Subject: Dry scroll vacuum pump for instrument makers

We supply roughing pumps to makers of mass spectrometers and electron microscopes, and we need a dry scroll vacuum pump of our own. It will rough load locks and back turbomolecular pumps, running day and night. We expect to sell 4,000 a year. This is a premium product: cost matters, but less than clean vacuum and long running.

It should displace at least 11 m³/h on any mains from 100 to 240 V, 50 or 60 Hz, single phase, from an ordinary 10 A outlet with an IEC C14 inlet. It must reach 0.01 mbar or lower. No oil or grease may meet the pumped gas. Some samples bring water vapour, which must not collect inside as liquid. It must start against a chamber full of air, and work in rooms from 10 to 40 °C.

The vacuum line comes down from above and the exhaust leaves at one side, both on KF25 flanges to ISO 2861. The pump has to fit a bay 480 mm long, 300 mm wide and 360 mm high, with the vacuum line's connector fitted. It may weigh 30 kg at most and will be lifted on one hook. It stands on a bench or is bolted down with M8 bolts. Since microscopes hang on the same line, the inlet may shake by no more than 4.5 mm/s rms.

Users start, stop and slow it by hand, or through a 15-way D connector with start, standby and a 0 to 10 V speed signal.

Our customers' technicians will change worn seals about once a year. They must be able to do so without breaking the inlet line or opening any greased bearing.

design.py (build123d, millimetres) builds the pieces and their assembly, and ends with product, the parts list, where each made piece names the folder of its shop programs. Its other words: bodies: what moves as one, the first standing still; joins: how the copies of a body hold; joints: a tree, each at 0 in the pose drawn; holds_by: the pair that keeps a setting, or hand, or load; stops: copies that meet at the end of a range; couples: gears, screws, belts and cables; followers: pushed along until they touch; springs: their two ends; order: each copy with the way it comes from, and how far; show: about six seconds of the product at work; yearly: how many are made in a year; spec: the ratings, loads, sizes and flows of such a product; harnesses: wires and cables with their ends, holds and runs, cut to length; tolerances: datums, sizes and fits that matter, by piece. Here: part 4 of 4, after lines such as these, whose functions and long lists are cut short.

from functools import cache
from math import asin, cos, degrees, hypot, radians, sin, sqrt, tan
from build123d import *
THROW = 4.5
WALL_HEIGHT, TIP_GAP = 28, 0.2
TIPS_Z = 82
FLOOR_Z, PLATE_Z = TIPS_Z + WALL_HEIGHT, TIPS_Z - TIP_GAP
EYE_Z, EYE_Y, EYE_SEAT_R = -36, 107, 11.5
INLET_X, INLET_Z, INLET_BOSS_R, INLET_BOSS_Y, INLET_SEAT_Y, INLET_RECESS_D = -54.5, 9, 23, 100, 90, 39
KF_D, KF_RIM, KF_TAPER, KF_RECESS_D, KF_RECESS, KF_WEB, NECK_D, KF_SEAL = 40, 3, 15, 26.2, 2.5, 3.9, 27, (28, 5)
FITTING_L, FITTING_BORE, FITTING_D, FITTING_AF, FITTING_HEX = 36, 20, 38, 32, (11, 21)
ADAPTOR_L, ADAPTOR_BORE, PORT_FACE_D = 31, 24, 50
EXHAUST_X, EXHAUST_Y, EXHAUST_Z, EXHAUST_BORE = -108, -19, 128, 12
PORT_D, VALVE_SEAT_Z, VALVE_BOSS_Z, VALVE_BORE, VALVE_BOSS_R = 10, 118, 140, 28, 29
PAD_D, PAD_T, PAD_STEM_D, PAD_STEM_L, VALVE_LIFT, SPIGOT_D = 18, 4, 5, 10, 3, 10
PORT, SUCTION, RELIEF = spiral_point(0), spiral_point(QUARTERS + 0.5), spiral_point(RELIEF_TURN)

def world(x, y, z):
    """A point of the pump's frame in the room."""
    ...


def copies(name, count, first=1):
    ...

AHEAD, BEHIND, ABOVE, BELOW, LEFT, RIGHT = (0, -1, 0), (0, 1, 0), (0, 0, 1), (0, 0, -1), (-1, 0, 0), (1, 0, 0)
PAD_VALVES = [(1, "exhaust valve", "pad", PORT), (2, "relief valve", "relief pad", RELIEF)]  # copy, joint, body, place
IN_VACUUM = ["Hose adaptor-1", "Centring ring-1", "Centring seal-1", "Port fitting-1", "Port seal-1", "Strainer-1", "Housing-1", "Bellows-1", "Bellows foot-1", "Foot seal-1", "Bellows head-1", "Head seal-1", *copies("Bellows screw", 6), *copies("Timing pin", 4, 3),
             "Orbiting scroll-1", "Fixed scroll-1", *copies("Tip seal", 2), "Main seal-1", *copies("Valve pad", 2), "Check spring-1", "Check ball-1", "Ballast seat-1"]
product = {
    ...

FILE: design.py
    "spec": {
        "size": [271, 434, 323], "volts": 230, "watts": 280, "rpm": 1800, "mbar": 0.007, "range_c": [10, 40], "meets": ["air", "water vapour"],  # it takes 100 to 240 V
        "mates": [["Port fitting-1", "KF25 flange", world(INLET_X, INLET_SEAT_Y + FITTING_L, INLET_Z), list(ABOVE)], ["Port fitting-2", "KF25 flange", world(EXHAUST_X - FITTING_L, EXHAUST_Y, EXHAUST_Z), list(LEFT)],
                  ["Hose adaptor-1", "KF25 flange", world(INLET_X, INLET_SEAT_Y + FITTING_L + KF_WEB, INLET_Z), list(BELOW)]],
        "vacuum": IN_VACUUM, "wetted": [*IN_VACUUM, *copies("Valve spring", 2), *copies("Valve cover", 2), *copies("Valve seal", 2), "Port fitting-2", "Port seal-2"],
        "loads": [  # the scroll is pulled forward under vacuum, and pushed back when it starts against a full inlet
            *[{"on": "Orbiting scroll-1", "newtons": newtons, "way": list(way), "at": world(0, THROW, PLATE_Z)} for newtons, way in ((1200, AHEAD), (1250, BEHIND))], {"on": "Lifting eye-1", "newtons": 260, "way": list(ABOVE), "at": world(0, EYE_Y + 32, EYE_Z)}],
        "flows": [  # between inlet and valves the scrolls carry the gas in closed pockets
            {"of": "air", "bar": 1, "in": world(INLET_X, INLET_SEAT_Y + FITTING_L + ADAPTOR_L, INLET_Z), "out": world(SUCTION.X, SUCTION.Y, TIPS_Z + WALL_HEIGHT / 2)},
            *[{"of": "air", "bar": 1, "in": world(at.X, at.Y, VALVE_SEAT_Z - 1), "out": world(EXHAUST_X - FITTING_L + 4, EXHAUST_Y, EXHAUST_Z), "open": {name: VALVE_LIFT}, "shut": {name: 0}} for _, name, _, at in PAD_VALVES]],
    },
}
